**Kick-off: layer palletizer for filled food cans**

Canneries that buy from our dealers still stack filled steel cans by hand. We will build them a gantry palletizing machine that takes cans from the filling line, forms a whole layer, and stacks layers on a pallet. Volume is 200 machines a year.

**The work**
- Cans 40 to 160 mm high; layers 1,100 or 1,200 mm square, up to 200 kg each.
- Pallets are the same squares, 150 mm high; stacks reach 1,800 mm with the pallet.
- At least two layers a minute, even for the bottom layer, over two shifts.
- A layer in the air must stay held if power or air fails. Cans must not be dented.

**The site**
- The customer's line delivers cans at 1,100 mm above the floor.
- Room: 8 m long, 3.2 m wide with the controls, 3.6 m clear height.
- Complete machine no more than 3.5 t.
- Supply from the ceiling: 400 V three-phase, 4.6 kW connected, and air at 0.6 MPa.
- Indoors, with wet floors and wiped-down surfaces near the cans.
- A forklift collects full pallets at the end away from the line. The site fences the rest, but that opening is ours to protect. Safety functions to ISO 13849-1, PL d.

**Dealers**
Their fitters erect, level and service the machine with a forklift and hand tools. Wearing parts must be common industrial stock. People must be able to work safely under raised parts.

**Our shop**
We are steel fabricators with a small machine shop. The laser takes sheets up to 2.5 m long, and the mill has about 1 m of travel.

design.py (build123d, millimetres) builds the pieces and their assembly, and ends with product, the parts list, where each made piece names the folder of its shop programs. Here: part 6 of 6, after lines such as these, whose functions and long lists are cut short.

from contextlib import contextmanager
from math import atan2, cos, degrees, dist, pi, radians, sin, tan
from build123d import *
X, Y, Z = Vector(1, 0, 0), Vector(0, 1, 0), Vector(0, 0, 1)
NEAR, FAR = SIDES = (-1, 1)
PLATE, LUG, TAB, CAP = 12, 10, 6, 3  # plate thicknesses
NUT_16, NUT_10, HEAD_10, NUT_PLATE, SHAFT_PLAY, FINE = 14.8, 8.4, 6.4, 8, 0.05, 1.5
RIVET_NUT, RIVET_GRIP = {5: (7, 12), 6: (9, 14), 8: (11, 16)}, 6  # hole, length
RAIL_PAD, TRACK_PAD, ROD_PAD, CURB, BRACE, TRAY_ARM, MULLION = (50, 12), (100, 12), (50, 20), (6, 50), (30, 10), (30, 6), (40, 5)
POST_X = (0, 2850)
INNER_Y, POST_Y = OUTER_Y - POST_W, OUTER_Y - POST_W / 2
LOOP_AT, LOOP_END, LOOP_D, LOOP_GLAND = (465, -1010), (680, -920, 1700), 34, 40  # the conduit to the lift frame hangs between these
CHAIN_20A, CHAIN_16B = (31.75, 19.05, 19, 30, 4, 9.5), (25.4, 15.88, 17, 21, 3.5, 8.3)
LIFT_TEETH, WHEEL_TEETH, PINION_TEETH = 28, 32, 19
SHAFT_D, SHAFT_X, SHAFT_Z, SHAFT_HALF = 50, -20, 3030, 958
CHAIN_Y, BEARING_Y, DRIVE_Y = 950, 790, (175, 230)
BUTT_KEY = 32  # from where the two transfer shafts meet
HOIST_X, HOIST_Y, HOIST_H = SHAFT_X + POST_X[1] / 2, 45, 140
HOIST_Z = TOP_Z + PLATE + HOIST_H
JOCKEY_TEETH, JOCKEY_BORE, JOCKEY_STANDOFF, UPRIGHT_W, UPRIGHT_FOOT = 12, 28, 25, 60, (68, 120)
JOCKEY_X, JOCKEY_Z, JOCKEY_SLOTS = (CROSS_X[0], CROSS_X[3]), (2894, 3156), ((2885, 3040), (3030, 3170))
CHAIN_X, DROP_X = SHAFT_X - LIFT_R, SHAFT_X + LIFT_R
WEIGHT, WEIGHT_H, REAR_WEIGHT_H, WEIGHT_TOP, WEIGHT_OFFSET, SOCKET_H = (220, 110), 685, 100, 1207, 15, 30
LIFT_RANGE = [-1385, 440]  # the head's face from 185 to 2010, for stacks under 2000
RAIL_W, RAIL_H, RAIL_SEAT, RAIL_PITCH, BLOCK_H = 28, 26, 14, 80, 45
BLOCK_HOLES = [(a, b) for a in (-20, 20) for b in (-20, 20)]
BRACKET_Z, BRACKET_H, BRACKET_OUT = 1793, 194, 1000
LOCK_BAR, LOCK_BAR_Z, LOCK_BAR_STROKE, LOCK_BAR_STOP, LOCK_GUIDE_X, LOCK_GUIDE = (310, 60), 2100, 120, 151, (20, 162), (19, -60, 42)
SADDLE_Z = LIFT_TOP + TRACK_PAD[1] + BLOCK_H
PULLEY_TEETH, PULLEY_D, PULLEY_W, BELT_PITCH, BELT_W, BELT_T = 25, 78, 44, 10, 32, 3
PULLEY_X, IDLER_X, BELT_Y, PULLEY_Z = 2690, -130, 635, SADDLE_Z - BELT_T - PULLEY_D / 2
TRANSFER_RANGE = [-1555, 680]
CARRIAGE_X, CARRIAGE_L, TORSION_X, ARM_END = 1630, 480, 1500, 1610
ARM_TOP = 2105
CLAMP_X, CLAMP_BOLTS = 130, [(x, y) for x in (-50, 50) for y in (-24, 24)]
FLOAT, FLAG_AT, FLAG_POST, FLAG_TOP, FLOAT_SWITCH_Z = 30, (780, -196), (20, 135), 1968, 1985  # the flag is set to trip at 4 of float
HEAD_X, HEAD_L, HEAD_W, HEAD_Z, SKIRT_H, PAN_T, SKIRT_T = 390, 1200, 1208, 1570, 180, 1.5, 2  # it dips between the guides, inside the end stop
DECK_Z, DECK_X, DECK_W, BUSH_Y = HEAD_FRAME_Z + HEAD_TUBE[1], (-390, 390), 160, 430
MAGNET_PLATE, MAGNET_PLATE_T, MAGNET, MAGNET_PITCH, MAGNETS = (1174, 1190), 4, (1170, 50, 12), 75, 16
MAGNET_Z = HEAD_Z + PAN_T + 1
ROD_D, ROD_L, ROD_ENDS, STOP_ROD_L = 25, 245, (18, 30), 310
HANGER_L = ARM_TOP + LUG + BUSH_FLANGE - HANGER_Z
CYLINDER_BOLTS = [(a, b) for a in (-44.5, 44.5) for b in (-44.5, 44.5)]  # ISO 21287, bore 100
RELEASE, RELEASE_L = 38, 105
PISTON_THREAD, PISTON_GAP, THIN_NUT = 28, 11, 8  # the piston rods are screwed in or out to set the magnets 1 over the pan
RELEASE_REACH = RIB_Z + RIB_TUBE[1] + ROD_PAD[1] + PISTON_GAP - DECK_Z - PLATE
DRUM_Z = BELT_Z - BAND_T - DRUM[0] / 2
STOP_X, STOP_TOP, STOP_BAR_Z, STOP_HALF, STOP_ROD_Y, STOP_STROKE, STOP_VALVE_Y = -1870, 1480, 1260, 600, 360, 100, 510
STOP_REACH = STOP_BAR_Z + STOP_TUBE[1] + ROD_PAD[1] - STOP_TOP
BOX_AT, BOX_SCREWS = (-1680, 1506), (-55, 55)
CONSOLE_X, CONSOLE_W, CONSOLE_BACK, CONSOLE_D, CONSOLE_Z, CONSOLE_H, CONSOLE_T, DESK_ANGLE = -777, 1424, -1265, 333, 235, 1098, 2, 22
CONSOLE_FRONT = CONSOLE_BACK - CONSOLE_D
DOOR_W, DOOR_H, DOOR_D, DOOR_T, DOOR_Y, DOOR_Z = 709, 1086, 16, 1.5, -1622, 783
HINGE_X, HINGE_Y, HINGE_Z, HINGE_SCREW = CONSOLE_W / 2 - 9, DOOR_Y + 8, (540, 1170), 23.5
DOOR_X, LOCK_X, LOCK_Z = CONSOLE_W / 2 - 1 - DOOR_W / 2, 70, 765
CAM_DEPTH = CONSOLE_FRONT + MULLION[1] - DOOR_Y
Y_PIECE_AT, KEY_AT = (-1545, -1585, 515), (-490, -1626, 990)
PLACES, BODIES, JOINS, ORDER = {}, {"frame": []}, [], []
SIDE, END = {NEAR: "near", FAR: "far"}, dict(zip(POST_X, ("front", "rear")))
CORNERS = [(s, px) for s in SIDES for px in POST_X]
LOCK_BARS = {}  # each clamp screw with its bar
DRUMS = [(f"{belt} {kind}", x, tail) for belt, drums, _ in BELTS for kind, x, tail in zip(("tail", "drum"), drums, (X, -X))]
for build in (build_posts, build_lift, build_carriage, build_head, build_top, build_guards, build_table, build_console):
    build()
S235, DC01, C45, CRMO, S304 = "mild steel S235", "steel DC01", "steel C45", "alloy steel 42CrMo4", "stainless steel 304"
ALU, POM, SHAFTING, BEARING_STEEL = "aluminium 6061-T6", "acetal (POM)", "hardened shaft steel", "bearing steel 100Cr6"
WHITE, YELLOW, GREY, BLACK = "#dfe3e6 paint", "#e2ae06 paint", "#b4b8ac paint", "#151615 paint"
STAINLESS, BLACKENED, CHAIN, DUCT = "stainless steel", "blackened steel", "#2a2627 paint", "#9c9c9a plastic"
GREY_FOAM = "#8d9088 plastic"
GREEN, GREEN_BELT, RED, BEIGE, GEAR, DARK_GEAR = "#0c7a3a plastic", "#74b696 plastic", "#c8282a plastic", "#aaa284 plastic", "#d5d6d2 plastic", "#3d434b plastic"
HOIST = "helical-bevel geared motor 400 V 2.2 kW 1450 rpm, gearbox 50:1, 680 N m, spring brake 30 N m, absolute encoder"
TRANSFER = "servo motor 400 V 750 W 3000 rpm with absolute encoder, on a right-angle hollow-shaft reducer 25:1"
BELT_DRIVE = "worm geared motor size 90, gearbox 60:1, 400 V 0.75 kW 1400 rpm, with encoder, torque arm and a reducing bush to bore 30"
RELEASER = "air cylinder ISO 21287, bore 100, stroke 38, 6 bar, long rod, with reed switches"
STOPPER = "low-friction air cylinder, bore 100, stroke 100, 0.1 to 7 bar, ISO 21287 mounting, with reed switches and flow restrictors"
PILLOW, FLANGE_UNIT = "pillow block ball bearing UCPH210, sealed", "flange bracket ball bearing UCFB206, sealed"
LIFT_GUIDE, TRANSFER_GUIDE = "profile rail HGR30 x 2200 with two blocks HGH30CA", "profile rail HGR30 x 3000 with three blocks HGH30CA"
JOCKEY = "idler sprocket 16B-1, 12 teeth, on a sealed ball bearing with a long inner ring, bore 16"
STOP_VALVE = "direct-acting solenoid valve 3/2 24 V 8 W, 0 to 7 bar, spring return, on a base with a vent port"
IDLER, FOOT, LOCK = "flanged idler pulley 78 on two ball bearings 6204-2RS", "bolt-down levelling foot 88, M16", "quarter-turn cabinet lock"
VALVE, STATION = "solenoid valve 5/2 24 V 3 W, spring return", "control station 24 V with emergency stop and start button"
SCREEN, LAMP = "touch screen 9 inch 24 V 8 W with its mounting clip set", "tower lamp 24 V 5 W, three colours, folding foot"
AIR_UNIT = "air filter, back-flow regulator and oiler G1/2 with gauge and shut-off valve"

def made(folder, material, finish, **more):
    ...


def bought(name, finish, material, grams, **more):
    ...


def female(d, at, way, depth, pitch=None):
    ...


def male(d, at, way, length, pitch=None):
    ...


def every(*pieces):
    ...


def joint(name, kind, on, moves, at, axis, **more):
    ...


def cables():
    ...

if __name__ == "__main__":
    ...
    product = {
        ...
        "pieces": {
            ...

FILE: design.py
            "Clamping set": bought("self-centring taper clamping set 50 x 80 x 64 with eight screws, 3600 N m", "steel", C45, 1350),
            "Key 8x7x40": bought("parallel key DIN 6885 A 8 x 7 x 40", "steel", C45, 17),
            "Key 8x7x70": bought("parallel key DIN 6885 A 8 x 7 x 70", "steel", C45, 30),
            "Lift sprocket": made("lift_sprocket", C45, BLACKENED),
            "Shaft sprocket": made("shaft_sprocket", C45, BLACKENED),
            "Motor sprocket": made("motor_sprocket", C45, BLACKENED),
            "Jockey sprocket": bought(JOCKEY, BLACKENED, C45, 750),
            "Jockey bearing": bought(JOCKEY, "steel", BEARING_STEEL, 160),
            "Front jockey upright": made("front_jockey_upright", S235, WHITE),
            "Rear jockey upright": made("rear_jockey_upright", S235, WHITE),
            "Jockey foot": made("jockey_foot", S235, WHITE),
            "Shaft spacer": made("shaft_spacer", S235, BLACKENED),
            "Shaft end cap": made("shaft_end_cap", S235, WHITE),
            "Lift chain": bought("roller chain ISO 606 20A-1, 103 links, 87 kN", CHAIN, C45, 4300),
            "Front drive chain": bought("roller chain ISO 606 16B-1, 138 links, 60 kN, for the front shaft", CHAIN, C45, 9100),
            "Rear drive chain": bought("roller chain ISO 606 16B-1, 138 links, 60 kN, for the rear shaft", CHAIN, C45, 9100),
            "Chain anchor": made("chain_anchor", CRMO, BLACKENED),
            "Counterweight": made("counterweight", S235, "dark grey paint"),
            "Rear counterweight": made("rear_counterweight", S235, "dark grey paint"),
            "Weight slider": made("weight_slider", POM, "white plastic"),
            "Hoist gearmotor": bought(HOIST, "#56606a paint", "cast iron", 64000),
            "Hoist output shaft": bought(HOIST, "steel", C45, 2500),
            "Lift rail": bought(LIFT_GUIDE, "steel", BEARING_STEEL, 9850),
            "Transfer rail": bought(TRANSFER_GUIDE, "steel", BEARING_STEEL, 13400),
            "Lift block": bought(LIFT_GUIDE, "steel", BEARING_STEEL, 880, threads=[female(8, (a, b, BLOCK_H), -Z, 12) for a, b in BLOCK_HOLES]),
            "Transfer block": bought(TRANSFER_GUIDE, "steel", BEARING_STEEL, 880, threads=[female(8, (a, b, BLOCK_H), -Z, 12) for a, b in BLOCK_HOLES]),
            "Buffer": bought("rubber buffer 50 x 40, 90 J, with M10 stud", "black rubber", "rubber", 130, threads=[male(10, (0, 0, 0), -Z, 11)]),
            "Proximity switch": bought("inductive proximity switch 24 V PNP, range 15, with M12 plug, on its foot", "#3a3d40 plastic", "PA6", 130),
            "Final limit switch": bought("inductive safety switch 24 V with two monitored outputs, PL d, range 15, with M12 plug, on its foot", "#3a3d40 plastic", "PA6", 150),
            "Post duct": bought("slotted wiring duct 80 x 40 with lid", DUCT, "PVC", 1500),
            "Top duct": bought("cable trunking 70 x 80 with lid", DUCT, "PVC", 2700),
            "Lift beam": made("lift_beam", S235, YELLOW),
            "Beam duct": bought("cable trunking 50 x 28 with lid", DUCT, "PVC", 700),
            "Lift beam cap": made("lift_beam_cap", S235, YELLOW),
            "Lift cross tube": made("lift_cross_tube", S235, YELLOW),
            "Lift tail tube": made("lift_tail_tube", S235, YELLOW),
            "Track pad": made("track_pad", S235, YELLOW),
            "Bracket pad": made("bracket_pad", S235, YELLOW),
            "Bracket back": made("bracket_back", S235, WHITE),
            "Bracket face": made("bracket_face", S235, WHITE),
            "Bracket shelf": made("bracket_shelf", S235, WHITE),
            "Drive plate": made("drive_plate", S235, YELLOW),
            "Idler plate": made("idler_plate", S235, YELLOW),
            "Idler foot": made("idler_foot", S235, YELLOW),
            "Idler jack lug": made("idler_jack_lug", S235, YELLOW),
            "Track stop": made("track_stop", S235, YELLOW),
            "Loop bracket": made("loop_bracket", S235, YELLOW),
            "Carrier trough": made("carrier_trough", S235, YELLOW),
            "Near transfer shaft": made("near_transfer_shaft", C45, "steel"),
            "Far transfer shaft": made("far_transfer_shaft", C45, "steel"),
            "Shaft coupling": bought("rigid sleeve coupling, bore 30 with keyway", BLACKENED, C45, 1000, threads=[female(8, (-25, 0, s * BUTT_KEY), X, 10) for s in SIDES]),
            "Transfer pulley": bought("toothed pulley AT10, 25 teeth, for a 32 belt, bore 30 with keyway", "aluminium", ALU, 520, threads=[female(8, (-25, 0, PULLEY_W / 2 + 8), X, 10)]),
            "Idler axle": made("idler_axle", S235, YELLOW),
            "Idler pulley": bought(IDLER, "aluminium", ALU, 480),
            "Idler bearing": bought(IDLER, "steel", BEARING_STEEL, 105),
            "End washer": made("end_washer", S304, STAINLESS),
            "Transfer belt": bought("toothed belt 32 AT10, steel cord, open length of 5890", "black rubber", "TPU", 1150),
            "Belt clamp": bought("clamp plate for toothed belt 32 AT10", "aluminium", ALU, 290, threads=[female(8, (x, y, 0), -Z, 15) for x, y in CLAMP_BOLTS]),
            "Transfer reducer": bought(TRANSFER, "#3c3e42 paint", ALU, 8200),
            "Transfer servo motor": bought(TRANSFER, "#1d1d20 paint", ALU, 3400),
            "Transfer output shaft": bought(TRANSFER, "steel", C45, 850),
            "Flange bearing": bought(FLANGE_UNIT, "#e4e2d2 plastic", "PBT-GF30", 380),
            "Flange bearing ring": bought(FLANGE_UNIT, "steel", "stainless steel 420", 260, threads=[female(8, (-25, 0, 32), X, 10)]),
            "Saddle": made("saddle", S235, YELLOW),
            "Carriage cheek": made("carriage_cheek", S235, YELLOW),
            "Carriage tube": made("carriage_tube", S235, YELLOW),
            "Carriage stub": made("carriage_stub", S235, YELLOW),
            "Carriage arm": made("carriage_arm", S235, YELLOW),
            "Arm end cap": made("arm_end_cap", S235, YELLOW),
            "Bushing pad": made("bushing_pad", S235, YELLOW),
            "Nose beam": made("nose_beam", S235, YELLOW),
            "Bar cap": made("bar_cap", S235, YELLOW),
            "Rest pad": bought("rubber-faced rest pad 50 with M16 stud", "black rubber", S235, 190, threads=[male(16, (0, 0, 0), Z, 82)]),
            "Rest knob": bought("knurled knob 55 with M16 insert", "black plastic", "PA6", 70, threads=[female(16, (0, 0, 0), Z, 26)]),
            "Hanger sleeve": made("hanger_sleeve", S235, YELLOW),
            "Hanger pad": made("hanger_pad", S235, YELLOW),
            "Hanger foot": made("hanger_foot", S235, YELLOW, threads=[female(16, (0, 0, ROD_PAD[1] / 2), -Z, ROD_PAD[1])]),
            "Hanger rod": made("hanger_rod", SHAFTING, "chrome", threads=[male(16, (0, 0, -4), -Z, ROD_ENDS[0] - 4), male(16, (0, 0, HANGER_L + 4), Z, ROD_ENDS[1] - 4)]),
            "Hanger bushing": bought("flanged linear ball bushing LMK25UU", "steel", BEARING_STEEL, 300),
            "Arm cap": made("arm_cap", S235, YELLOW),
            "Float target": made("float_target", S235, YELLOW),
            "Saddle cover": made("saddle_cover", DC01, "#cfcdc2 paint"),
            "Carrier seat": made("carrier_seat", S235, YELLOW),
            "Cable carrier": bought("energy chain 60 x 30, radius 155, with end brackets", "black plastic", "PA6-GF30", 1900),
            "Junction box": bought("sensor and valve distribution box 24 V, 4 x M12", "#b9bcb8 plastic", "PBT-GF30", 300),
            "Head side tube": made("head_side_tube", S235, YELLOW),
            "Head end tube": made("head_end_tube", S235, YELLOW),
            "Head spar": made("head_spar", S235, YELLOW),
            "Head deck": made("head_deck", S235, YELLOW),
            "Head curb": made("head_curb", S235, YELLOW),
            "Curb tab": made("curb_tab", S235, YELLOW),
            "Rod pad": made("rod_pad", S235, YELLOW, threads=[female(16, (0, 0, ROD_PAD[1] / 2), -Z, ROD_PAD[1])]),
            "Piston pad": made("piston_pad", S235, YELLOW, threads=[female(16, (0, 0, ROD_PAD[1] / 2), -Z, ROD_PAD[1], FINE)]),
            "Stripper pan": made("stripper_pan", S304, STAINLESS),
            "Side skirt": made("side_skirt", S304, STAINLESS),
            "Pan rib": made("pan_rib", S304, STAINLESS),
            "Magnet plate": made("magnet_plate", S235, YELLOW),
            "Magnet rib": made("magnet_rib", S235, YELLOW),
            "Magnet stringer": made("magnet_stringer", S235, YELLOW),
            "Magnet bar": bought("neodymium magnetic bar 1170 x 50 x 12, medium pole pitch", "nickel", S235, 5210),
            "Guide rod": made("guide_rod", SHAFTING, "chrome", threads=[male(16, (0, 0, -4), -Z, ROD_ENDS[0] - 4), male(16, (0, 0, ROD_L + 4), Z, ROD_ENDS[1] - 4)]),
            "Rod collar": made("rod_collar", S235, BLACKENED),
            "Guide housing": made("guide_housing", ALU, "aluminium"),
            "Linear bushing": bought("linear ball bushing LM25UU", "steel", BEARING_STEEL, 220),
            "Release cylinder": bought(RELEASER, "aluminium", ALU, 2300, threads=[female(10, (a, b, 0), Z, 20) for a, b in CYLINDER_BOLTS]),
            "Release piston": bought(RELEASER, "chrome", C45, 1200, threads=[male(16, (0, 0, RELEASE_REACH), -Z, PISTON_THREAD, FINE)]),
            "Piston nut": bought("thin nut ISO 8675 M16 x 1.5", "zinc steel", C45, 18, threads=[female(16, (0, 0, 0), Z, THIN_NUT, FINE)]),
            "Solenoid valve": bought(VALVE, "aluminium", ALU, 260),
            "Valve coil": bought(VALVE, "black plastic", "PA6", 110),
            "Stop valve": bought(STOP_VALVE, "aluminium", ALU, 260),
            "Stop valve coil": bought(STOP_VALVE, "black plastic", "PA6", 130),
            "Stop regulator": bought("lockable precision air regulator G1/4, relieving, set to 0.04 MPa", "aluminium", ALU, 480, threads=[female(5, (k, 0, 0), Z, 12) for k in BOX_SCREWS]),
            "Dump valve": bought("two-channel monitored safety exhaust valve G1/2 with soft start, 24 V 2 x 3 W, PL e", "aluminium", ALU, 1400),
            "Far feed side": made("far_feed_side", S304, STAINLESS),
            "Near feed side": made("near_feed_side", S304, STAINLESS),
            "Far layer side": made("far_layer_side", S304, STAINLESS),
            "Near layer side": made("near_layer_side", S304, STAINLESS),
            "Splice plate": made("splice_plate", S304, STAINLESS),
            "Joint tube": made("joint_tube", S304, STAINLESS),
            "Middle leg": made("middle_leg", S304, STAINLESS),
            "Dead plate": made("dead_plate", S304, STAINLESS),
            "Bed bearer": made("bed_bearer", S304, STAINLESS),
            "Bearer end": made("bearer_end", S304, STAINLESS),
            "Feed bed": made("feed_bed", S304, STAINLESS),
            "Layer bed": made("layer_bed", S304, STAINLESS),
            "Feed bed rib": made("feed_bed_rib", S304, STAINLESS),
            "Layer bed rib": made("layer_bed_rib", S304, STAINLESS),
            "Drum shell": made("drum_shell", S304, STAINLESS),
            "Drum hub": made("drum_hub", S304, STAINLESS),
            "Drum journal": made("drum_journal", S304, STAINLESS),
            "Drum drive journal": made("drum_drive_journal", S304, STAINLESS),
            "Take-up plate": made("take_up_plate", S304, STAINLESS),
            "Take-up end": made("take_up_end", S304, STAINLESS),
            "Feed belt": bought("PU conveyor belt 1300 x 4, 3930 long, with two K10 V-guides, ends prepared for splicing", GREEN_BELT, "TPU", 22000),
            "Layer belt": bought("PU conveyor belt 1300 x 4, 2870 long, with two K10 V-guides, ends prepared for splicing", GREEN_BELT, "TPU", 16000),
            "Worm gearbox": bought(BELT_DRIVE, "#9a9fa0 paint", "aluminium A380", 12500),
            "Worm gearbox seal": bought(BELT_DRIVE, "black rubber", "rubber NBR", 40),
            "Worm output shaft": bought(BELT_DRIVE, "steel", C45, 1300),
            "Belt motor": bought(BELT_DRIVE, "#9a9fa0 paint", "aluminium A380", 9200),
            "Belt motor fan cowl": bought(BELT_DRIVE, "black plastic", "PP", 200),
            "Spacer": made("spacer", S304, STAINLESS),
            "Table leg": made("table_leg", S304, STAINLESS),
            "Leg knee": made("leg_knee", S304, STAINLESS),
            "Leg plate": made("leg_plate", S304, STAINLESS),
            "Leg backing plate": made("leg_backing_plate", S304, STAINLESS),
            "Leg plug": made("leg_plug", S304, STAINLESS),
            "Leg rung": made("leg_rung", S304, STAINLESS),
            "Leg strut": made("leg_strut", S304, STAINLESS),
            "Leg brace": made("leg_brace", S304, STAINLESS),
            "Levelling foot": bought(FOOT, "black plastic", "PA6-GF30", 110),
            "Levelling spindle": bought(FOOT, STAINLESS, S304, 190, threads=[male(16, (0, 0, 40), Z, 100)]),
            "Tray arm": made("tray_arm", S304, STAINLESS),
            "Wire tray": bought("wire cable tray 100 x 110, stainless", STAINLESS, S304, 4200),
            "Tray clip": made("tray_clip", S304, STAINLESS),
            "Guide post": made("guide_post", S304, STAINLESS),
            "Guide pin": made("guide_pin", S304, STAINLESS),
            "Guide bar": made("guide_bar", S304, STAINLESS),
            "Infeed guide bar": made("infeed_guide_bar", S304, STAINLESS),
            "Fishplate": made("fishplate", S304, STAINLESS),
            "Guide strip": made("guide_strip", "HDPE", GREEN),
            "End stop angle": made("end_stop_angle", S304, STAINLESS),
            "End stop face": made("end_stop_face", "HDPE", GREEN),
            "Photo sensor": bought("diffuse photoelectric sensor 24 V PNP with background suppression, in a stainless bracket, M8 plug", STAINLESS, S304, 160),
            "Row sensor": bought("diffuse photoelectric sensor 24 V PNP with background suppression, in a low stainless bracket, M8 plug", STAINLESS, S304, 110),
            "Head sensor": bought("diffuse photoelectric sensor 24 V PNP, range 100, on its foot, M8 plug", "black plastic", "PBT-GF30", 80),
            "Bridge leg": made("bridge_leg", S235, WHITE),
            "Bridge haunch": made("bridge_haunch", S235, WHITE),
            "Bridge top": made("bridge_top", S235, WHITE),
            "Bridge foot": made("bridge_foot", S235, WHITE),
            "Bridge web": made("bridge_web", S235, WHITE),
            "Spare mount": made("spare_mount", S235, WHITE),
            "Head wear pad": made("head_wear_pad", POM, "white plastic"),
            "Stop beam": made("stop_beam", S235, WHITE),
            "Stop beam end": made("stop_beam_end", S235, WHITE),
            "Stop bar": made("stop_bar", S235, YELLOW),
            "Stop rubber": made("stop_rubber", "rubber NBR", "black rubber"),
            "Stop rod": made("stop_rod", SHAFTING, "chrome", threads=[male(16, (0, 0, -4), -Z, ROD_ENDS[0] - 4)]),
            "Flanged bushing": bought("flanged linear ball bushing LMK25LUU", "steel", BEARING_STEEL, 540),
            "Stop cylinder": bought(STOPPER, "aluminium", ALU, 3400, threads=[female(10, (a, b, 0), Z, 20) for a, b in CYLINDER_BOLTS]),
            "Stop piston": bought(STOPPER, "chrome", C45, 1500, threads=[male(16, (0, 0, STOP_REACH + PISTON_GAP), -Z, PISTON_THREAD, FINE)]),
            "Button box": bought(STATION, "#c9ccc8 plastic", "PC", 260, threads=[female(5, (k, 0, 0), Z, 12) for k in BOX_SCREWS]),
            "Bridge stop button": bought(STATION, RED, "PC", 40),
            "Bridge start button": bought(STATION, "#12905a plastic", "PC", 25),
            "Stand leg": made("stand_leg", S235, BLACK),
            "Stand rail": made("stand_rail", S235, BLACK),
            "Stand end": made("stand_end", S235, BLACK),
            "Stand foot": made("stand_foot", S235, BLACK),
            "Console floor": made("console_floor", DC01, GREY),
            "Console shell": made("console_shell", DC01, GREY),
            "Console desk": made("console_desk", DC01, GREY),
            "Console mullion": made("console_mullion", S235, GREY),
            "Left door": made("left_door", DC01, GREY),
            "Right door": made("right_door", DC01, GREY),
            "Door tongue": made("door_tongue", DC01, GREY),
            "Hinge leaf": bought("reversible screw-on pin leaf for a concealed lift-off hinge", "steel", S235, 45, threads=[female(5, (HINGE_SCREW, CONSOLE_FRONT - HINGE_Y, 0), -Y, 12)]),
            "Hinge knuckle": bought("weld-on knuckle for a concealed lift-off hinge", "steel", S235, 18),
            "Door lock": bought(LOCK, "#c3c5bd paint", "zinc", 190, threads=[male(22, (0, 0, 0), -Z, 16)]),
            "Lock spindle": bought(LOCK, "dark steel", "zinc", 35, threads=[female(5, (0, 0, -CAM_DEPTH - 3.5), Z, 14)]),
            "Lock cam": made("lock_cam", S304, STAINLESS),
            "Door key": bought("cabinet key on a ring", "steel", "brass C260", 15),
            "Panel bearer": made("panel_bearer", S235, GREY),
            "Back plate": made("back_plate", "galvanised steel DX51D", "zinc steel"),
            "DIN rail": bought("mounting rail EN 60715 TH35 x 7.5", "zinc steel", DC01, 400),
            "Panel duct": bought("slotted wiring duct 60 x 60 with lid", DUCT, "PVC", 650),
            "Main isolator": bought("main switch 3-pole 400 V 32 A for a 22 mm hole, with terminal shrouds and earth terminal", GEAR, "PA6 V0", 320, threads=[male(22, (0, 0, 0), Z, 14)]),
            "Isolator handle": bought("padlockable rotary handle for a main switch, 22 mm", RED, "PC", 70, threads=[female(22, (0, 0, 0), Z, 14)]),
            "Distribution block": bought("distribution block 3-pole 400 V 63 A, with TH35 rail clip", GEAR, "PA6 V0", 320),
            "Circuit breaker": bought("circuit breaker 3-pole 400 V C10, with TH35 rail clip", GEAR, "PA6 V0", 350),
            "Contactor": bought("contactor 3-pole 400 V 18 A, coil 24 V DC, with TH35 rail clip", DARK_GEAR, "PA6 V0", 490),
            "Power supply": bought("power supply 400 V to 24 V DC 5 A 120 W, with TH35 rail clip", "aluminium", ALU, 650),
            "Safety relay": bought("two-channel safety relay 24 V with delayed outputs, with TH35 rail clip", "#e3c01c plastic", "PA6 V0", 230),
            "PLC": bought("PLC 24 V, 24 inputs, 16 outputs, fieldbus, with TH35 rail clip", DARK_GEAR, "PC-ABS V0", 600),
            "Terminal strip": bought("terminal strip 20 x 6 mm2 41 A, with TH35 rail clip", "#8d9094 plastic", "PA6 V0", 330),
            "Hoist drive": bought("closed-loop vector drive 400 V 2.2 kW 5.6 A, 11 A peak, with brake output and STO", DARK_GEAR, "PC-ABS V0", 2900),
            "Braking resistor": bought("braking resistor 150 ohm 500 W in a perforated guard, with thermal switch", "zinc steel", DC01, 1500),
            "Servo drive": bought("servo drive 400 V 750 W 2.6 A, 8 A peak, with STO", DARK_GEAR, "PC-ABS V0", 1500),
            "Belt inverter": bought("inverter 400 V 0.75 kW 2.3 A, 4 A peak, with STO", DARK_GEAR, "PC-ABS V0", 1100),
            "Earth boss": made("earth_boss", S235, "steel"),
            "Side seal": bought("self-adhesive EPDM foam strip 14 x 12", GREY_FOAM, "foam", 23),
            "Middle seal": bought("self-adhesive EPDM foam strip 36 x 11", GREY_FOAM, "foam", 54),
            "Top seal": bought("self-adhesive EPDM foam strip 25 x 9", GREY_FOAM, "foam", 42),
            "Sill seal": bought("self-adhesive EPDM foam strip 24 x 6", GREY_FOAM, "foam", 26),
            "Door keeper": made("door_keeper", S235, GREY),
            "Earth lug": bought("ring cable lug M5 for 6 mm2, protective earth", "tin", "copper", 4),
            "Push button": bought("push button 22 mm 24 V, white", "#e8e8e4 plastic", "PC", 35, threads=[male(22, (0, 0, 0), -Z, 14)]),
            "Start button": bought("push button 22 mm 24 V, green", "#12905a plastic", "PC", 35, threads=[male(22, (0, 0, 0), -Z, 14)]),
            "Reset button": bought("push button 22 mm 24 V, yellow", "#e9dc8a plastic", "PC", 35, threads=[male(22, (0, 0, 0), -Z, 14)]),
            "Selector switch": bought("selector switch 22 mm 24 V", "black plastic", "PC", 40, threads=[male(22, (0, 0, 0), -Z, 14)]),
            "Emergency stop button": bought("emergency stop button 22 mm, two break contacts", RED, "PC", 60, threads=[male(22, (0, 0, 0), -Z, 14)]),
            "Legend holder": bought("legend plate holder for 22 mm buttons", "black plastic", "PA6", 3),
            "Panel nut": bought("panel nut M22 x 1.5", "black plastic", "PA6-GF30", 4, threads=[female(22, (0, 0, 0), Z, 6)]),
            "Touch screen": bought(SCREEN, "#2b2c30 plastic", "PC-ABS V0", 900),
            "Touch screen glass": bought(SCREEN, "#8e9298 plastic", "glass", 120),
            "Tower lamp": bought(LAMP, "black plastic", "PC", 380),
            "Green lens": bought(LAMP, "#0f9a3e plastic", "PC", 40),
            "Amber lens": bought(LAMP, "#e58a12 plastic", "PC", 40),
            "Red lens": bought(LAMP, RED, "PC", 40),
            "Filter fan": bought("clip-in filter fan 24 V 5 W for a 125 cut-out", BEIGE, "ABS V0", 480),
            "Outlet filter": bought("clip-in outlet filter for a 125 cut-out", BEIGE, "ABS V0", 190),
            "Air unit": bought(AIR_UNIT, "#a9a790 paint", "aluminium A380", 1150),
            "Regulator knob": bought(AIR_UNIT, "black plastic", "PA6", 50),
            "Air shut-off valve": bought(AIR_UNIT, "#1668c4 paint", ALU, 110),
            "Air Y piece": bought("push-in Y connector for 12 mm tube", "white plastic", POM, 30),
            "Supply gland": bought("cable gland M32 x 1.5", "black plastic", "PA6", 35, threads=[male(32, (0, 0, 0), Z, 12)]),
            "Conduit gland": bought("conduit gland M63 x 1.5", "black plastic", "PA6", 90, threads=[male(63, (0, 0, 0), Z, 12)]),
            "Loop gland": bought("conduit gland M40 x 1.5 with strain relief", "black plastic", "PA6", 45, threads=[male(LOOP_GLAND, (0, 0, 0), Z, 12)]),
            "Loop gland nut": bought("lock nut M40 x 1.5", "black plastic", "PA6", 9, threads=[female(LOOP_GLAND, (0, 0, 0), Z, 6)]),
            "Supply gland nut": bought("lock nut M32 x 1.5", "black plastic", "PA6", 6, threads=[female(32, (0, 0, 0), Z, 6)]),

            "Conduit gland nut": bought("lock nut M63 x 1.5", "black plastic", "PA6", 16, threads=[female(63, (0, 0, 0), Z, 6)]),
            "Air drop pipe": made("air_drop_pipe", S304, STAINLESS),
            "Power drop pipe": made("power_drop_pipe", S304, STAINLESS),
            "Air drop fitting": bought("press fitting 34 to G1/2 with ball valve and 12 mm push-in outlet", "#e2e0d6 paint", S304, 420),
            "Rivet nut M5": bought("thin-head blind rivet nut M5, steel", "zinc steel", S235, 1.5, threads=[female(5, (0, 0, -RIVET_GRIP), -Z, RIVET_NUT[5][1] - RIVET_GRIP)]),
            "Rivet nut M6": bought("thin-head blind rivet nut M6, steel", "zinc steel", S235, 3.5, threads=[female(6, (0, 0, -RIVET_GRIP), -Z, RIVET_NUT[6][1] - RIVET_GRIP)]),
            "Rivet nut M8": bought("thin-head blind rivet nut M8, steel", "zinc steel", S235, 5, threads=[female(8, (0, 0, -RIVET_GRIP), -Z, RIVET_NUT[8][1] - RIVET_GRIP)]),
            "Button screw M5x10": {"bought": "ISO7380 M5x10"},
            "Button screw M5x16": {"bought": "ISO7380 M5x16"},
            "Button screw M6x10": {"bought": "ISO7380 M6x10"},
            "Button screw M6x12": {"bought": "ISO7380 M6x12"},
            "Button screw M6x16": {"bought": "ISO7380 M6x16"},
            "Button screw M6x20": {"bought": "ISO7380 M6x20"},
            "Cap screw M10x25": {"bought": "ISO4762 M10x25"},
            "Cap screw M5x12": {"bought": "ISO4762 M5x12"},
            "Cap screw M6x12": {"bought": "ISO4762 M6x12"},
            "Cap screw M8x20": {"bought": "ISO4762 M8x20"},
            "Cap screw M8x25": {"bought": "ISO4762 M8x25"},
            "Clinch nut M5": {"bought": "CLINCH M5"},
            "Clinch nut M6": {"bought": "CLINCH M6"},
            "Hex bolt M10x16": {"bought": "ISO4017 M10x16"},
            "Hex bolt M10x20": {"bought": "ISO4017 M10x20"},
            "Hex bolt M10x25": {"bought": "ISO4017 M10x25"},
            "Hex bolt M10x40": {"bought": "ISO4017 M10x40"},
            "Hex bolt M10x45": {"bought": "ISO4017 M10x45"},
            "Hex bolt M10x55": {"bought": "ISO4017 M10x55"},
            "Hex bolt M10x65": {"bought": "ISO4017 M10x65"},
            "Hex bolt M12x30": {"bought": "ISO4017 M12x30"},
            "Hex bolt M12x40": {"bought": "ISO4017 M12x40"},
            "Hex bolt M16x40": {"bought": "ISO4017 M16x40"},
            "Hex bolt M16x45": {"bought": "ISO4017 M16x45"},
            "Hex bolt M16x90": {"bought": "ISO4017 M16x90"},
            "Hex bolt M6x16": {"bought": "ISO4017 M6x16"},
            "Hex bolt M8x12": {"bought": "ISO4017 M8x12"},
            "Hex bolt M8x20": {"bought": "ISO4017 M8x20"},
            "Hex bolt M8x25": {"bought": "ISO4017 M8x25"},
            "Lock nut M10": {"bought": "ISO7040 M10"},
            "Lock nut M16": {"bought": "ISO7040 M16"},
            "Nut M10": {"bought": "ISO4032 M10"},
            "Nut M16": {"bought": "ISO4032 M16"},
            "Set screw M6x6": {"bought": "ISO4026 M6x6"},
            "Set screw M8x10": {"bought": "ISO4026 M8x10"},
            "Set screw M8x16": {"bought": "ISO4026 M8x16"},
            "Stud M10x180": {"bought": "ROD M10x180"},
            "Stud M10x245": {"bought": "ROD M10x245"},
            "Stud M10x320": {"bought": "ROD M10x320"},
            "Stud M16x270": {"bought": "ROD M16x270"},
            "Stud M16x75": {"bought": "ROD M16x75"},
            "Washer M10": {"bought": "ISO7089 M10"},
            "Washer M12": {"bought": "ISO7089 M12"},
            "Washer M16": {"bought": "ISO7089 M16"},
            "Washer M8": {"bought": "ISO7089 M8"},
        },
        "bodies": BODIES,
        "joins": JOINS,
        "joints": [
            # The lift has its whole range over the pallet; over the table the float switch stops it at the cans, and the rests meet the bridge 35 over the belt
            joint("lift", "slide", "frame", "lift", (CHAIN_X + POST_X[1] / 2, 0, BRACKET_Z), Z, range=LIFT_RANGE),
            joint("transfer", "slide", "lift", "carriage", (CARRIAGE_X, 0, SADDLE_Z), X, range=TRANSFER_RANGE),
            joint("float", "slide", "carriage", "head", (HEAD_X, 0, ARM_TOP), Z, range=[0, FLOAT], holds_by="load"),
            joint("release", "slide", "head", "magnet", (HEAD_X + DECK_X[0], 0, DECK_Z), Z, range=[0, RELEASE]),
            joint("layer stop", "slide", "frame", "stop bar", (STOP_X, 0, STOP_TOP), Z, range=[-STOP_STROKE, 0]),
            *[joint(name, "hinge", "frame", name, (x, 0, DRUM_Z), Y) for name, x, _ in DRUMS],
            *[joint(f"{end} shaft", "hinge", "frame", f"{end} shaft", (px + SHAFT_X, 0, SHAFT_Z), Y) for px, end in END.items()],
            joint("hoist output", "hinge", "frame", "hoist output", (HOIST_X, HOIST_Y, HOIST_Z), Y),
            *[joint(name := f"{SIDE[s]} {END[px]} weight", "slide", "frame", name, (px + DROP_X, s * CHAIN_Y, WEIGHT_TOP), -Z, range=LIFT_RANGE) for s, px in CORNERS],
            *[joint(f"{end} jockey", "hinge", "frame", f"{end} jockey", at, Y) for end, *at in zip(END.values(), JOCKEY_X, DRIVE_Y, JOCKEY_Z)],
            *[joint(name := f"{SIDE[s]} {END[px]} lock bar", "slide", "frame", name, (px + LOCK_BAR_STOP, s * (INNER_Y - PLATE / 2), LOCK_BAR_Z), -X, range=[0, LOCK_BAR_STROKE],
                    after={"lift": LIFT_RANGE[1]}, holds_by=pair) for (s, px), pair in LOCK_BARS.items()],
            joint("transfer shaft", "hinge", "lift", "transfer shaft", (PULLEY_X, 0, PULLEY_Z), Y),
            *[joint(f"{side} idler", "hinge", "lift", f"{side} idler", (IDLER_X, s * BELT_Y, PULLEY_Z), Y) for s, side in SIDE.items()],
            joint("right door", "hinge", "frame", "right door", (CONSOLE_X + HINGE_X, HINGE_Y, DOOR_Z), Z, range=[0, 95], after={"lock": 90}, holds_by="hand", lifts_off=True),
            joint("left door", "hinge", "frame", "left door", (CONSOLE_X - HINGE_X, HINGE_Y, DOOR_Z), -Z, range=[0, 95], after={"lock": 90, "right door": 90}, holds_by="hand", lifts_off=True),
            joint("lock", "hinge", "right door", "lock", (CONSOLE_X + LOCK_X, DOOR_Y, LOCK_Z), -Y, range=[0, 90], holds_by=["Door lock-1", "Lock spindle-1"]),
            # The key hangs on its string and the Y piece on its three tubes, free to swing any way; neither has a hinge
            joint("key on its string", "hinge", "frame", "key", Vector(KEY_AT) + (0, -1, 12), Y, range=[-10, 10], slack=True),
            joint("Y piece on its tubes", "hinge", "frame", "Y piece", Y_PIECE_AT, Z, range=[-10, 10], slack=True),
        ],
        "stops": [{"joint": "float", "at": 0, "between": ["Rod collar-5", "Hanger bushing-1"]}, {"joint": "float", "at": FLOAT, "between": ["Hanger sleeve-1", "Hanger bushing-5"]}],
        "bends": [["Side seal-1", "Left door-1"], ["Side seal-2", "Right door-1"]],  # a door's heel wipes its foam strip as it opens
        "couples": [
            # The gearmotor turns both shafts, and each shaft carries two lift chains; one of those four meshes is named
            {"follows": "front shaft", "drive": "lift", "ratio": 360 / LIFT_TEETH / CHAIN_20A[0], "between": ["Lift sprocket-1", "Lift chain-1"]},
            {"follows": "hoist output", "drive": "front shaft", "ratio": WHEEL_TEETH / PINION_TEETH, "between": ["Motor sprocket-1", "Shaft sprocket-1"], "belt": "Front drive chain-1"},
            {"follows": "rear shaft", "drive": "hoist output", "ratio": PINION_TEETH / WHEEL_TEETH, "between": ["Shaft sprocket-2", "Motor sprocket-2"], "belt": "Rear drive chain-1"},
            *[{"follows": f"{end} jockey", "drive": "hoist output", "ratio": -PINION_TEETH / JOCKEY_TEETH, "between": [f"Jockey sprocket-{k}", f"Motor sprocket-{k}"],
               "belt": f"{end.capitalize()} drive chain-1", "crossed": True} for k, end in enumerate(END.values(), 1)],
            *[{"follows": f"{SIDE[s]} {END[px]} weight", "drive": "lift", "ratio": 1, "cable": True} for s, px in CORNERS],  # the lift chains
            # The shaft drives the carriage through both toothed belts, whose ends are clamped to it; there is no rack
            {"follows": "transfer shaft", "drive": "transfer", "ratio": 360 / PULLEY_TEETH / BELT_PITCH, "between": ["Transfer pulley-1", "Belt clamp-1"]},
            *[{"follows": f"{side} idler", "drive": "transfer shaft", "between": [f"Idler pulley-{k}", f"Transfer pulley-{k}"], "belt": f"Transfer belt-{k}"} for k, side in enumerate(SIDE.values(), 1)],
            {"follows": "feed tail", "drive": "feed drum", "between": ["Drum shell-3", "Drum shell-1"], "belt": "Feed belt-1"},
            {"follows": "layer tail", "drive": "layer drum", "between": ["Drum shell-2", "Drum shell-4"], "belt": "Layer belt-1"},
        ],
        "drives": [
            {"joint": "lift", "by": ["Hoist gearmotor-1", "Hoist output shaft-1"], "rated": 7800, "peak": 13000, "speed": 255, "brake": True},
            {"joint": "transfer", "by": ["Transfer reducer-1", "Transfer output shaft-1"], "rated": 1300, "peak": 3000, "speed": 500, "brake": False},
            # Two cylinders on one valve pull 4400 each; the first is named for both
            {"joint": "release", "by": ["Release cylinder-1", "Release piston-1"], "rated": 8800, "peak": 9400, "speed": 80, "brake": False},
            {"joint": "layer stop", "by": ["Stop cylinder-1", "Stop piston-1"], "rated": 290, "peak": 290, "speed": 150, "brake": False},
            {"joint": "feed drum", "by": ["Worm gearbox-1", "Worm output shaft-1"], "rated": 190, "peak": 300, "speed": 140, "brake": False},
            {"joint": "layer drum", "by": ["Worm gearbox-2", "Worm output shaft-2"], "rated": 190, "peak": 300, "speed": 140, "brake": False},
        ],
        "tools": [{"on": "Magnet bar-8", "at": [HEAD_X, -MAGNET_PITCH / 2, MAGNET_Z], "payload_kg": 200}],
        # 400 V three-phase, 12 A, from the ceiling pipe: main isolator, distribution block, five breakers (two contactors in series before the hoist), then
        #   hoist drive (5.6 A, 11 peak): hoist motor 4 x 2.5 mm2, its brake and encoder, through the post and top ducts; braking resistor behind the console
        #   servo drive (2.6 A, 8 peak): transfer servo 4 x 1.5 mm2 and its encoder, through the hanging loop and the beam duct
        #   two inverters (2.3 A, 4 peak): the belt motors 4 x 1.5 mm2 with their encoder pairs, along the tray
        # 24 V, 5 A, from the power supply, which limits its own current: PLC, safety relay, touch screen, tower lamp, fan; PLC outputs: both valve coils;
        #   PLC inputs: buttons, the lift's reference and slow-down switches, the float switch, the cylinders' reed switches
        # Earth: back plate, cabinet, both doors, table, portal and lift frame each have a wire and lug of their own; motors have theirs in their cables.
        # Either emergency stop, the light curtain, a final limit switch or a gate in the site's fence opens the safety relay: the drives ramp down and lose torque, both contactors drop, the brake closes,
        #   and both coils of the dump valve drop, which shuts off the air and empties all three cylinders; its monitor contact is in the relay's reset circuit.
        # Air, 0.6 MPa, from the ceiling pipe: dump valve, air unit, Y piece, then the head's valve, and the layer stop's regulator and valve. Without air or power the magnets stay down and keep the cans.
        # The cores of one circuit are drawn as one cable, and the tees in the head's tubes are left out
        "cables": cables(),
        "order": ORDER,
        "show": [
            {"move": {"feed drum": 360, "layer drum": 360, "transfer": TRANSFER_RANGE[0]}, "seconds": 1.6},
            {"move": {"lift": -360, "layer stop": -STOP_STROKE}, "seconds": 0.7},
            {"move": {"lift": 0}, "seconds": 0.6},
            {"move": {"transfer": TRANSFER_RANGE[1], "layer stop": 0}, "seconds": 1.6},
            {"move": {"lift": LIFT_RANGE[0], "feed drum": 720, "layer drum": 720}, "seconds": 1.4},
            {"move": {"release": RELEASE}, "seconds": 0.4},
            {"move": {"lift": 0}, "seconds": 1.2},
            {"move": {"transfer": 0, "release": 0}, "seconds": 0.6},
        ],
        # The portal's front, the lift chains, the layer stop and the gaps under and over the side guards are open: the site fences them off.
        "stands": False,
        # The feet are anchored to the floor and the two pipes hang from the ceiling; the anchors and hangers belong to the building
        "mounted": every("Foot plate", "Stand foot", "Levelling foot", "Air drop pipe", "Power drop pipe"),
        "spec": {"grams": 2750000, "size": [7000, None, None], "volts": 400, "watts": 4600},
    }
